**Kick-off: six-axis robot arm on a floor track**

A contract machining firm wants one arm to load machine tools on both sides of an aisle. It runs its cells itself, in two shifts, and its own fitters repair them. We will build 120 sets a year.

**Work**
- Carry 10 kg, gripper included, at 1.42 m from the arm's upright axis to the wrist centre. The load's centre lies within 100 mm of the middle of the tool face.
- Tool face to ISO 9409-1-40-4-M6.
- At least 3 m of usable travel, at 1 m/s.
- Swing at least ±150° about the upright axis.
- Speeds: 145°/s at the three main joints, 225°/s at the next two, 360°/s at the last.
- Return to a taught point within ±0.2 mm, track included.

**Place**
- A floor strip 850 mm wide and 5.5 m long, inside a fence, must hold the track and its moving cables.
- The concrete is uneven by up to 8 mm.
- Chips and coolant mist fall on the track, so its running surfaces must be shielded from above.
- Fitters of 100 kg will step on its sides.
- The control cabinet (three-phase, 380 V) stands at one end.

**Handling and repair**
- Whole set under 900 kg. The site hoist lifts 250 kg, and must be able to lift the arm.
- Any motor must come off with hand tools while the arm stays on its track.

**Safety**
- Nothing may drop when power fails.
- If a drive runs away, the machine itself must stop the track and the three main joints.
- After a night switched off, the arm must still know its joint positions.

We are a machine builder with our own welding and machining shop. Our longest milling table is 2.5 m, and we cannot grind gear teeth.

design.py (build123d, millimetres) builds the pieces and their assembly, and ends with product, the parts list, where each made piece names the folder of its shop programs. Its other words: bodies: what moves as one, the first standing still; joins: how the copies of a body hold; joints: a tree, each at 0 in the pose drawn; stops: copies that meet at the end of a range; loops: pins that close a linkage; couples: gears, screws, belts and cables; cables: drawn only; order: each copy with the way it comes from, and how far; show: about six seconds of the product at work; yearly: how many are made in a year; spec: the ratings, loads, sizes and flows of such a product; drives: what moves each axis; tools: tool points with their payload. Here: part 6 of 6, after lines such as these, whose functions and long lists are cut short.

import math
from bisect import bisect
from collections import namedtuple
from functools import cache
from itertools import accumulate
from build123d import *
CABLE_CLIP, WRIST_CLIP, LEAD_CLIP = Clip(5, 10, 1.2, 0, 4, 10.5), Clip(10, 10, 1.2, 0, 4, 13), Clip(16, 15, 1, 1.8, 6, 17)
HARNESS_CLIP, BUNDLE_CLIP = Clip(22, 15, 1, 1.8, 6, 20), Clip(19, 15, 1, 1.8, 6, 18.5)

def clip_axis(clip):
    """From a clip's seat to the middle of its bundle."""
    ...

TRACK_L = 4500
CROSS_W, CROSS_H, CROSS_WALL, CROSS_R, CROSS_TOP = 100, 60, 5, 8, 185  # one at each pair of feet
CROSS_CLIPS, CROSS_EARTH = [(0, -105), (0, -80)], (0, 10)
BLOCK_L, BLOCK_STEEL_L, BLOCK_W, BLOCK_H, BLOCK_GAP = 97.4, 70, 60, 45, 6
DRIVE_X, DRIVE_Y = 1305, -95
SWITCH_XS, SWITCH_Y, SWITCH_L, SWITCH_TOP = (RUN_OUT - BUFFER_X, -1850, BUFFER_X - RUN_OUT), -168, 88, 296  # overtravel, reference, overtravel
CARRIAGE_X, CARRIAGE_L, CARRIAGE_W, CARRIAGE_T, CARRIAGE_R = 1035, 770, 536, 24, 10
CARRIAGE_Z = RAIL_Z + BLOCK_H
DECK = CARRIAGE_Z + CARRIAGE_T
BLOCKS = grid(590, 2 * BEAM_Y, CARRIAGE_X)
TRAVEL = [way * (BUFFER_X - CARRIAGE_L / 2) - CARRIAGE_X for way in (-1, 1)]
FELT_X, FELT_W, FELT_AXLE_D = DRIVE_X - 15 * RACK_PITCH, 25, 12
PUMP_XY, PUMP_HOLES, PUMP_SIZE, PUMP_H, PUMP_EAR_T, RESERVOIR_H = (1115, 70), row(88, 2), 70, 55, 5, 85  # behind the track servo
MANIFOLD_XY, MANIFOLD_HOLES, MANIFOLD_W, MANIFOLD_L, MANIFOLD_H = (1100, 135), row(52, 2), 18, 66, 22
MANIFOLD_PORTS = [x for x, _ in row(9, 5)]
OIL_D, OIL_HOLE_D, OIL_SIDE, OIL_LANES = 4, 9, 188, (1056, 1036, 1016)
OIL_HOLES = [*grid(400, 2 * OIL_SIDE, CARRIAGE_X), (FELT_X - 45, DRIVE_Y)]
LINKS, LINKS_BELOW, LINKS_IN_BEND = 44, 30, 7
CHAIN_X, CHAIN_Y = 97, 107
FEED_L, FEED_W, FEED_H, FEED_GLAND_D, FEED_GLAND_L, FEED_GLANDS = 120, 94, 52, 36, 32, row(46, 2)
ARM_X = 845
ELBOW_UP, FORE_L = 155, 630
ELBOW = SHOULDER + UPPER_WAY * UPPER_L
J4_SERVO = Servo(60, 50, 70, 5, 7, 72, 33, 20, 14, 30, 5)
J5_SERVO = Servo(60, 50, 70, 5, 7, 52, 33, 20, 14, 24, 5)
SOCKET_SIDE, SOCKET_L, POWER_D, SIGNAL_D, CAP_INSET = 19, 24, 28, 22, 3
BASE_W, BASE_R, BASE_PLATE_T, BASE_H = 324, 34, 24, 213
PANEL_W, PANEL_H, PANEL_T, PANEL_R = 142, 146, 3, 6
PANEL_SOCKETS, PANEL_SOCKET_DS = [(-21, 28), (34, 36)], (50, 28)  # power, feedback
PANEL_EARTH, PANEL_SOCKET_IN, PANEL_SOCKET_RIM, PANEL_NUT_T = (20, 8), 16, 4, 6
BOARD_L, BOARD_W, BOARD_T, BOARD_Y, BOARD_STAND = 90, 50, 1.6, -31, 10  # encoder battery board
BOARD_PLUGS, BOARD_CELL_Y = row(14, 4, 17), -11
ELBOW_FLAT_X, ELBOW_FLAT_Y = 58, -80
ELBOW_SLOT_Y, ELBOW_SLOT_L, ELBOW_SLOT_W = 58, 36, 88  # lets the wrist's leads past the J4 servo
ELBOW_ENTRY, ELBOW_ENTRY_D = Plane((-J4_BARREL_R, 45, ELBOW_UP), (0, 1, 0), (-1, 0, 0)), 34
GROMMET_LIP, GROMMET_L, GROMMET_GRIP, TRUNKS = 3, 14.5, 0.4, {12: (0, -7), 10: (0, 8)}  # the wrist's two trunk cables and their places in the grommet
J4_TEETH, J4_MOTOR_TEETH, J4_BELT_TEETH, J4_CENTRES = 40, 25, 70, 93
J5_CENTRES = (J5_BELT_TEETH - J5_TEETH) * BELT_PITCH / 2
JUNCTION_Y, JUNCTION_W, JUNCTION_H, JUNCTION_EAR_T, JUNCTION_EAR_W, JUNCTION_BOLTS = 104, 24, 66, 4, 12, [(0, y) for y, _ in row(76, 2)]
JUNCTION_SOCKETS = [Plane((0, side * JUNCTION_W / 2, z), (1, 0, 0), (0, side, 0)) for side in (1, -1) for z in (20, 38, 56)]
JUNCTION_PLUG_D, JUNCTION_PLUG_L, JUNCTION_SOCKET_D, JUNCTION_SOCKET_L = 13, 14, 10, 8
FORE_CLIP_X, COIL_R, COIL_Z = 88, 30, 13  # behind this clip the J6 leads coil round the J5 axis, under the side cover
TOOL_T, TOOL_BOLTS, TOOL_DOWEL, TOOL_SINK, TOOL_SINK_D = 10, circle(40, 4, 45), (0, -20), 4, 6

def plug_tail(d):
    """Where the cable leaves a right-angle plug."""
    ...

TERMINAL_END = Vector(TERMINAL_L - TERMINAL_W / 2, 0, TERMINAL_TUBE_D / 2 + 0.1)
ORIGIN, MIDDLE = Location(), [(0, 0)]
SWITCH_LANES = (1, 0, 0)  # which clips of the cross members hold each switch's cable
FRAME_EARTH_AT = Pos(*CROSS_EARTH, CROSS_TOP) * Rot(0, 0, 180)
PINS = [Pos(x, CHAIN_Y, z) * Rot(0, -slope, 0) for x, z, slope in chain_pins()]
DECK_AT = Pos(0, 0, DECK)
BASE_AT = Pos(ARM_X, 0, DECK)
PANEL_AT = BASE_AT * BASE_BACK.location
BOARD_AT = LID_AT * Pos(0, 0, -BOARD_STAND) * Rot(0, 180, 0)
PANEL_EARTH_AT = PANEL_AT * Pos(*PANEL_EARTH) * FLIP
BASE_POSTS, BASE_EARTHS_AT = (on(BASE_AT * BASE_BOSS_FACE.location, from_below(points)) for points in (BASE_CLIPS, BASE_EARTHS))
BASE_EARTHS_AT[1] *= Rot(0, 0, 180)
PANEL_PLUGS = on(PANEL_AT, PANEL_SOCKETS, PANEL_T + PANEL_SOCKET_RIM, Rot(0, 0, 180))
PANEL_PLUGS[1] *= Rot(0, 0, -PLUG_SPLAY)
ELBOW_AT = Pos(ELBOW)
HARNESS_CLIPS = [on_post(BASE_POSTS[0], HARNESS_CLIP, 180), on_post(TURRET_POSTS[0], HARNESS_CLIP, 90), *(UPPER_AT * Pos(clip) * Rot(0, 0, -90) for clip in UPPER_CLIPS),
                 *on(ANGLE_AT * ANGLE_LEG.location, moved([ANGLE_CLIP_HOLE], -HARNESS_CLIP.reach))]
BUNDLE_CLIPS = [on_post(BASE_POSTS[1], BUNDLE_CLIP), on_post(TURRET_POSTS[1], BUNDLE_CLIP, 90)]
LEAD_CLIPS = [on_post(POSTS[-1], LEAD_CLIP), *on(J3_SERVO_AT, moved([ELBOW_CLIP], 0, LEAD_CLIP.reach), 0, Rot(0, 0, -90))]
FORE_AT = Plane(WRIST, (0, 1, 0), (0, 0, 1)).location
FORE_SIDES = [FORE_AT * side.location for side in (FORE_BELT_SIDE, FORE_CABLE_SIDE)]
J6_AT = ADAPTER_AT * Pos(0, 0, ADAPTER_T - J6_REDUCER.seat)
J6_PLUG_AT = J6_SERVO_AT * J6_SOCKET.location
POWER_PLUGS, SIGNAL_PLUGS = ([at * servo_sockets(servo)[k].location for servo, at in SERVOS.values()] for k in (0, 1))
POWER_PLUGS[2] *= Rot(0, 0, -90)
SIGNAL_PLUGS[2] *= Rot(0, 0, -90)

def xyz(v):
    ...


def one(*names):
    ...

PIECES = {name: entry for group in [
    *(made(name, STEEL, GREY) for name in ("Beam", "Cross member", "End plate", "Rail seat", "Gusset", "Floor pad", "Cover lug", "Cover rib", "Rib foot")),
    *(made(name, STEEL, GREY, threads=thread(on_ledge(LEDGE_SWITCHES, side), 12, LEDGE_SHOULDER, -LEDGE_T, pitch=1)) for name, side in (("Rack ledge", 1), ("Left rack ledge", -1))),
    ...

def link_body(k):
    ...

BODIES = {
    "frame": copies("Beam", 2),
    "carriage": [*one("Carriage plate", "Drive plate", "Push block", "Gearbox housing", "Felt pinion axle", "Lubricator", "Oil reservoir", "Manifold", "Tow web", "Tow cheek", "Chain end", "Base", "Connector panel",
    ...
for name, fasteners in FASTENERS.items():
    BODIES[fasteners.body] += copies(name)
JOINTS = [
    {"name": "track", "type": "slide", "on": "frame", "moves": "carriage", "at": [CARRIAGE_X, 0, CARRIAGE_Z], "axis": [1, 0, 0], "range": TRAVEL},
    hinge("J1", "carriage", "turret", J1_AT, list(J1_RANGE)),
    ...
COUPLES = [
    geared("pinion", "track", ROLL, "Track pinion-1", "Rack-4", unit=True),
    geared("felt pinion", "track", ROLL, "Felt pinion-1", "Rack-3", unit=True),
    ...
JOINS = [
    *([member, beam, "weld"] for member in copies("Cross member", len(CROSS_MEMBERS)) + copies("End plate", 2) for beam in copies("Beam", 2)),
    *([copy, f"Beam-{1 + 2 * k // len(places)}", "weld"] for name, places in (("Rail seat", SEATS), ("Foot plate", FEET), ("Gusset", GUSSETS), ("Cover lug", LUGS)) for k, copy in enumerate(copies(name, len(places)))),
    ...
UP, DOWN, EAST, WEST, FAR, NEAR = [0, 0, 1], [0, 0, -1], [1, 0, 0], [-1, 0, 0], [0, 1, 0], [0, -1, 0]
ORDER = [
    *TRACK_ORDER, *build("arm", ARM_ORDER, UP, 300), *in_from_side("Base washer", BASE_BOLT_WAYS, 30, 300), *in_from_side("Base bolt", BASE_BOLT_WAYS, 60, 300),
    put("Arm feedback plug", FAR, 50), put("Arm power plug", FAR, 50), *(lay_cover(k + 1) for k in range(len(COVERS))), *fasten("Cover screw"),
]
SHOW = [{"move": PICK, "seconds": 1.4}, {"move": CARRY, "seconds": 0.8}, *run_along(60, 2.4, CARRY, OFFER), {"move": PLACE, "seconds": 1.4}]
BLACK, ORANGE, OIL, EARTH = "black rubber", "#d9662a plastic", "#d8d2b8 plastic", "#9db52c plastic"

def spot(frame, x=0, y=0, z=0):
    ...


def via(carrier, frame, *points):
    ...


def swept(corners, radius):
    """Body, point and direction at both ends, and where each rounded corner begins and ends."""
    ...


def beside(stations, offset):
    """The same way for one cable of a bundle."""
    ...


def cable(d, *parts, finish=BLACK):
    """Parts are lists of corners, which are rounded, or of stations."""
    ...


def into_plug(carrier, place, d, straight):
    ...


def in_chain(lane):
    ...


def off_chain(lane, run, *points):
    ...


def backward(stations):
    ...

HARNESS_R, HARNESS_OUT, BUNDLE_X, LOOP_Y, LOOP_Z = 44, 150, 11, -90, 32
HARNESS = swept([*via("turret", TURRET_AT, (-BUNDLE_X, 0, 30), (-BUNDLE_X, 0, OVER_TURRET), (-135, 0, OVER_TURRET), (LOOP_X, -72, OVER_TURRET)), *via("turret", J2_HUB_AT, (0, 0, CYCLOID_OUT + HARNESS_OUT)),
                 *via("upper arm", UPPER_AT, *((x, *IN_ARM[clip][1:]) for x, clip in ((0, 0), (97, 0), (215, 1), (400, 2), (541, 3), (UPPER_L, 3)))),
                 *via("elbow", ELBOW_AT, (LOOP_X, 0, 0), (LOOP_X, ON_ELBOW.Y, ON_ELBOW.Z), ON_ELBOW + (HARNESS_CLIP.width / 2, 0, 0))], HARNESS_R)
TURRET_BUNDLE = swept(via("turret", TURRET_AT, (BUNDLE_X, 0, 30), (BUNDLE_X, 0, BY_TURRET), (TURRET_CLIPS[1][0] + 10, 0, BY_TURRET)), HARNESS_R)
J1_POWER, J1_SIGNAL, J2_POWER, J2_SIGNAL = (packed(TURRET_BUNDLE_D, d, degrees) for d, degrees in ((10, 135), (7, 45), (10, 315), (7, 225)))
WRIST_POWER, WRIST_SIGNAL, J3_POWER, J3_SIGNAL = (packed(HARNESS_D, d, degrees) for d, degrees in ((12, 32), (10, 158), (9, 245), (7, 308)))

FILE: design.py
def across_j1(socket, across, high, bundle, lane):
    """From the back of a panel socket to the end of a bundle."""
    place, kind, tube_x = (HARNESS_CLIPS[0], HARNESS_CLIP, -BUNDLE_X) if bundle is HARNESS else (BUNDLE_CLIPS[0], BUNDLE_CLIP, BUNDLE_X)
    clip = spot(place, z=clip_axis(kind)) - BASE_AT.position
    loop = swept(via("carriage", BASE_AT, (tube_x, 0, BASE_H), (tube_x, 0, LOOP_Z), (clip.X, LOOP_Y, LOOP_Z), (clip.X, LOOP_Y, clip.Z), clip + (0, kind.width / 2, 0)), HARNESS_R)
    in_base = backward(beside(loop, lane))
    begin = spot(PANEL_AT, PANEL_SOCKETS[socket][0] + across, PANEL_SOCKETS[socket][1] + high, PANEL_T - PANEL_SOCKET_IN)
    return [("carriage", point) for point in (begin, begin - (0, 22, 0), in_base[0][1] + (0, 22, 0))], in_base, beside(bundle, lane)


def to_j1(lane, x, place, d, straight):
    _, end, _ = beside(TURRET_BUNDLE, lane)[-1]
    under_plug = into_plug("turret", place, d, straight)
    return [("turret", Vector(ARM_X + x, end.Y, end.Z)), ("turret", Vector(ARM_X + x, *tuple(under_plug[0][1])[1:])), *under_plug]


def to_j2(lane, place, d):
    _, end, _ = beside(TURRET_BUNDLE, lane)[-1]
    return [("turret", end + (15, 0, 0)), *into_plug("turret", place, d, spot(place, *plug_tail(d)).Z - end.Z)]


def to_junction(d):
    """One trunk, from the elbow's clip through the grommet."""
    entry = ELBOW_AT * ELBOW_ENTRY.location * Pos(*TRUNKS[d])
    _, y, z = entry.position - ELBOW
    return [("elbow", spot(entry, z=GROMMET_LIP + 2), Vector(EAST))], via("elbow", ELBOW_AT, (-44, y, z), (14, JUNCTION_Y, z), (ELBOW_FLAT_X, JUNCTION_Y, z))


def to_j3(high, place, d, straight):
    """Side by side through the elbow's two lead clips."""
    first, second = (spot(clip, z=clip_axis(LEAD_CLIP)) - ELBOW for clip in LEAD_CLIPS)
    pair = swept(via("elbow", ELBOW_AT, first + (-37, -53, 0), first + (0, -53, 0), first + (0, 50, 0), (-60, 130, 56), second + (0, 0, 44), second + (0, 0, -10)), 37)
    lead, at_plug = beside(pair, Vector(0, 0, high)), into_plug("elbow", place, d, straight)
    return lead[1:], [("elbow", Vector(*tuple(lead[-1][1])[:2], at_plug[0][1].Z)), *at_plug]


def off_junction(plug):
    """Along the J4 servo's side, and inward through the slot beside it."""
    tail, side = JUNCTION_SOCKETS[plug].offset(JUNCTION_PLUG_L).origin, JUNCTION_SOCKETS[plug].z_dir.Y
    x, y = ELBOW_FLAT_X + tail.Z, ELBOW_SLOT_Y + 8 - 8 * (plug % 3)
    return via("elbow", ELBOW_AT, (x, JUNCTION_Y, ELBOW_UP + tail.Y), (x, JUNCTION_Y, ELBOW_UP + 44 * side), (x, y, ELBOW_UP + 44 * side), (22, y, ELBOW_UP + 31 * side))


def to_j4(plug, y, high):
    return off_junction(plug) + via("elbow", ELBOW_AT, (22, y, ELBOW_UP + high), (J4_CENTRES - J4_SERVO.size / 2, y, ELBOW_UP + high))


def through_j4(plug, side, high):
    """From the junction block along the J4 axis into the forearm."""
    return off_junction(plug) + via("elbow", ELBOW_AT, (-side, 15, ELBOW_UP + high)) + via("forearm", FORE_AT, (330, side, high))


def to_j6(lane):
    """Over the J5 servo, through the clip, round the coil, and through the stub to the servo's plug."""
    low, side = clip_axis(WRIST_CLIP), FORE_SIDES[1]
    outer = swept(via("forearm", side, (235, 0, COIL_Z), (215, 0, COIL_Z), (140, COIL_R, COIL_Z), (FORE_CLIP_X + 14, COIL_R, low), (FORE_CLIP_X - 14, COIL_R, low), (50, COIL_R, COIL_Z),
                      (-COIL_R, COIL_R, COIL_Z), (-COIL_R, -COIL_R, COIL_Z), (5, -COIL_R, COIL_Z)), COIL_R - 0.5)
    plug = spot(J6_PLUG_AT, z=JUNCTION_PLUG_L)
    over = Plane(side).to_local_coords(plug)
    inner = swept([*via("forearm", side, (5, -COIL_R, COIL_Z), (COIL_R + 1, -COIL_R, COIL_Z), (COIL_R + 5, 12, COIL_Z), (over.X, over.Y, COIL_Z)), ("wrist", plug)], 17.5)
    return via("forearm", side, (262, lane, COIL_Z)), beside(outer + inner[1:], Vector(0, 0, lane))


def from_switch(x, lane, end):
    y, z = CROSS_CLIPS[lane][1] - CABLE_CLIP.reach, CROSS_TOP + clip_axis(CABLE_CLIP)
    return via("frame", ORIGIN, (x, SWITCH_Y, SWITCH_TOP - SWITCH_L), (x, SWITCH_Y, z), (x, y, z), (end, y, z), (end, -40, z), (end, 10, 215), (end, CHAIN_Y - FEED_W / 2, 215))


def frame_earth(run, height):
    bend = spot(FRAME_EARTH_AT, *TERMINAL_END + (run, 0, 0))
    return via("frame", ORIGIN, (bend.X, CHAIN_Y - FEED_W / 2, height), (bend.X, bend.Y, height), bend, spot(FRAME_EARTH_AT, *TERMINAL_END))


def onto_base_earth(number, height):
    bend = spot(BASE_EARTHS_AT[number], *TERMINAL_END + (14, 0, 0))
    return via("carriage", ORIGIN, (bend.X, bend.Y, DECK + height), bend, spot(BASE_EARTHS_AT[number], *TERMINAL_END))


def oil_line(port, turn, hole, end, *points):
    """From the manifold over the deck, down through a hole, and along the track to a nipple."""
    x, y, z, lying, under = MANIFOLD_XY[0] + MANIFOLD_PORTS[port], MANIFOLD_XY[1] + MANIFOLD_W / 2 + 4, DECK + MANIFOLD_H / 2, DECK + clip_axis(CABLE_CLIP), CARRIAGE_Z - 11
    hole_x, hole_y = OIL_HOLES[hole]
    ramp = hole_x - math.copysign(45, hole_x - CARRIAGE_X)
    corners = [(x, y, z), (x, turn, z), *((*point, lying) for point in points), (ramp, hole_y, lying), ((ramp + hole_x) / 2, hole_y, DECK + 13), (hole_x, hole_y, DECK + 13), (hole_x, hole_y, under)]
    return cable(OIL_D, via("carriage", ORIGIN, *corners, *[(hole_x, end[1], under)] * (end[1] != hole_y), (*end, under)), finish=OIL)


def nipple(block):
    x, y = BLOCKS[block]
    return x - math.copysign(BLOCK_L / 2, x - CARRIAGE_X), y


# Rails. The cabinet, which is left out, takes 3 x 380 V and holds a transformer, seven drives, a 24 V 10 A supply and the safety relay; its leads end at the feed socket.
#   Motor power, 220 V from one drive each, rated / peak: track and J1 7.5 / 22 A, J2 10 / 30 A, J3 4 / 12 A, J4 2.8 / 8 A, J5 1.6 / 5 A, J6 1.2 / 3.6 A, with earth.
#     The track has a cable of its own; the arm's power cable splits behind the panel into J1, J2, J3 and a trunk to the junction block, which feeds J4, J5 and J6.
#     Each drive guards its motor against overload and short circuit. The J1 and J2 contacts bear 30 A or more, all the way.
#     The frame and the arm's base casting each have an earth lead and a screw of their own; another lead bonds the connector panel to the base.
#   Brakes, 24 V, 0.3 to 0.9 A each, from the drives' brake outputs, on a pair in each motor's power cable.
#   Encoders, 5 V 0.15 A each, from and to their drives, by the feedback cables along the same ways; 3.6 V from the battery board keeps the arm's turn counts.
#   Proximity switches, 24 V 10 mA, to the track drive's two limit inputs and its reference input; lubricator, 24 V 0.5 A, and its level switch, to the cabinet's I/O.
#   The emergency stops are on the cabinet and the pendant: the safety relay takes the torque off all drives and drops all brakes.
# The ties that bundle the harness and hold the cables at both ends of the chain are not drawn
CABLES = [
    cable(12, in_chain(-29), off_chain(-29, 150, (1385, 70, 408)), into_plug("carriage", POWER_PLUGS[0], POWER_D, 170)),
    cable(9, in_chain(-15), off_chain(-15, 165, (1385, 88, 455)), into_plug("carriage", SIGNAL_PLUGS[0], SIGNAL_D, 175)),
    cable(6, in_chain(-3), off_chain(-3, 230, (1215, PUMP_XY[1] + 15, DECK + 30), (PUMP_XY[0] + PUMP_SIZE / 2, PUMP_XY[1] + 15, DECK + 30))),
    cable(12, in_chain(10), off_chain(10, 300, (1060, 215, 530)), into_plug("carriage", PANEL_PLUGS[1], PANEL_SOCKET_DS[1], 60)),
    cable(20, in_chain(27), off_chain(27, 220), into_plug("carriage", PANEL_PLUGS[0], PANEL_SOCKET_DS[0], 110), finish=ORANGE),
    cable(10, *across_j1(0, -9, 8, TURRET_BUNDLE, J1_POWER), to_j1(J1_POWER, 142, POWER_PLUGS[1], POWER_D, 62)),
    cable(7, *across_j1(1, -6, 6, TURRET_BUNDLE, J1_SIGNAL), to_j1(J1_SIGNAL, 128, SIGNAL_PLUGS[1], SIGNAL_D, 78)),
    cable(10, *across_j1(0, -9, -8, TURRET_BUNDLE, J2_POWER), to_j2(J2_POWER, POWER_PLUGS[2], POWER_D)),
    cable(7, *across_j1(1, -6, -6, TURRET_BUNDLE, J2_SIGNAL), to_j2(J2_SIGNAL, SIGNAL_PLUGS[2], SIGNAL_D)),
    cable(9, *across_j1(0, 9, 8, HARNESS, J3_POWER), *to_j3(-3.5, POWER_PLUGS[3], POWER_D, 50)),
    cable(7, *across_j1(1, 6, 6, HARNESS, J3_SIGNAL), *to_j3(4.5, SIGNAL_PLUGS[3], SIGNAL_D, 100)),
    cable(12, *across_j1(0, 9, -8, HARNESS, WRIST_POWER), *to_junction(12)),
    cable(10, *across_j1(1, 6, -6, HARNESS, WRIST_SIGNAL), *to_junction(10)),
    cable(5, to_j4(0, 80, -12)), cable(5, to_j4(3, 70, 12)),
    cable(5, through_j4(1, 5, 5), via("forearm", FORE_AT, (250, -16, 5), (J5_CENTRES + J5_SERVO.size / 2, -16, 5))),
    cable(5, through_j4(4, 5, -5), via("forearm", FORE_AT, (240, -40, -5), (J5_CENTRES + J5_SERVO.size / 2, -40, -5))),
    cable(5, through_j4(2, -5, 5), *to_j6(2.5)),
    cable(5, through_j4(5, -5, -5), *to_j6(-2.5)),
    *(cable(2.5, via("carriage", BOARD_AT, (x, y, BOARD_T), (x, y, 28 + 3 * k)), via("carriage", PANEL_AT, (PANEL_SOCKETS[1][0] + 3 * k - 4.5, PANEL_SOCKETS[1][1], -38 - 3 * k), (PANEL_SOCKETS[1][0] + 3 * k - 4.5, PANEL_SOCKETS[1][1], PANEL_T - PANEL_SOCKET_IN)))
      for k, (x, y) in enumerate(BOARD_PLUGS)),
    cable(3.5, via("carriage", PANEL_AT, *((PANEL_SOCKETS[0][0], PANEL_SOCKETS[0][1] + 19, z) for z in (PANEL_T - PANEL_SOCKET_IN, -30))), onto_base_earth(1, 143), finish=EARTH),
    cable(3.5, via("carriage", PANEL_EARTH_AT, TERMINAL_END, TERMINAL_END + (13, 0, 0), (TERMINAL_END.X + 13, 0, 30)), onto_base_earth(0, 100), finish=EARTH),
    cable(4.5, frame_earth(18, 226), finish=EARTH),
    *(cable(CABLE_CLIP.d, from_switch(x, lane, end)) for x, lane, end in zip(SWITCH_XS, SWITCH_LANES, (-85, -70, -55))),
    cable(OIL_D, via("carriage", DECK_AT, *((x, y, MANIFOLD_H / 2) for x, y in ((PUMP_XY[0] + PUMP_SIZE / 2, 95), (1175, 95), (1175, MANIFOLD_XY[1]), (MANIFOLD_XY[0] + MANIFOLD_L / 2, MANIFOLD_XY[1])))), finish=OIL),
    oil_line(0, 164, 4, (FELT_X - 10, DRIVE_Y), (OIL_LANES[0] - 5, 164), (OIL_LANES[0], 90), (OIL_LANES[0], -60)),
    oil_line(1, 170, 3, nipple(3), (OIL_LANES[1], 170), (OIL_LANES[1], -OIL_SIDE)), oil_line(2, 176, 2, nipple(2), (OIL_LANES[2], 176), (OIL_LANES[2], -OIL_SIDE)),
    oil_line(3, OIL_SIDE, 1, nipple(1), (CARRIAGE_X, OIL_SIDE)), oil_line(4, OIL_SIDE, 0, nipple(0), (1150, OIL_SIDE)),
]

# It works inside a fence with interlocked doors, which is left out like the cabinet.
product = {
    "name": "Six-axis arm on a floor track",
    "yearly": 120,
    "pieces": PIECES,
    "bodies": BODIES,
    "joins": JOINS,
    "joints": JOINTS,
    "couples": COUPLES,
    "stops": [{"joint": "track", "at": end, "between": ["Carriage plate-1", buffer]} for end, buffer in zip(TRAVEL, ("Buffer-1", "Buffer-3"))],
    "loops": [{"between": [link_body(LINKS - 1), "carriage"], "at": xyz(PINS[-1].position), "axis": [0, 1, 0]}],
    "drives": [{"joint": joint, "by": one(f"{joint.title()} stator", f"{joint.title()} rotor"), "rated": rated, "peak": peak, "speed": speed, "brake": True} for joint, rated, peak, speed in (
        ("track", 1350, 4000, 1000), ("J1", 400, 1200, 145), ("J2", 650, 1900, 145), ("J3", 230, 600, 145), ("J4", 60, 180, 225), ("J5", 34, 74, 225), ("J6", 15, 34, 360))],
    "tools": [{"on": "Tool flange-1", "at": xyz((J6_AT * Pos(0, 0, TOOL_T)).position), "payload_kg": 10}],
    "cables": CABLES,
    "order": ORDER,
    "show": SHOW,
    "spec": {"grams": 750000, "size": [TRACK_L, None, None], "mates": [["Tool flange-1", "PCD 40"]]},
}
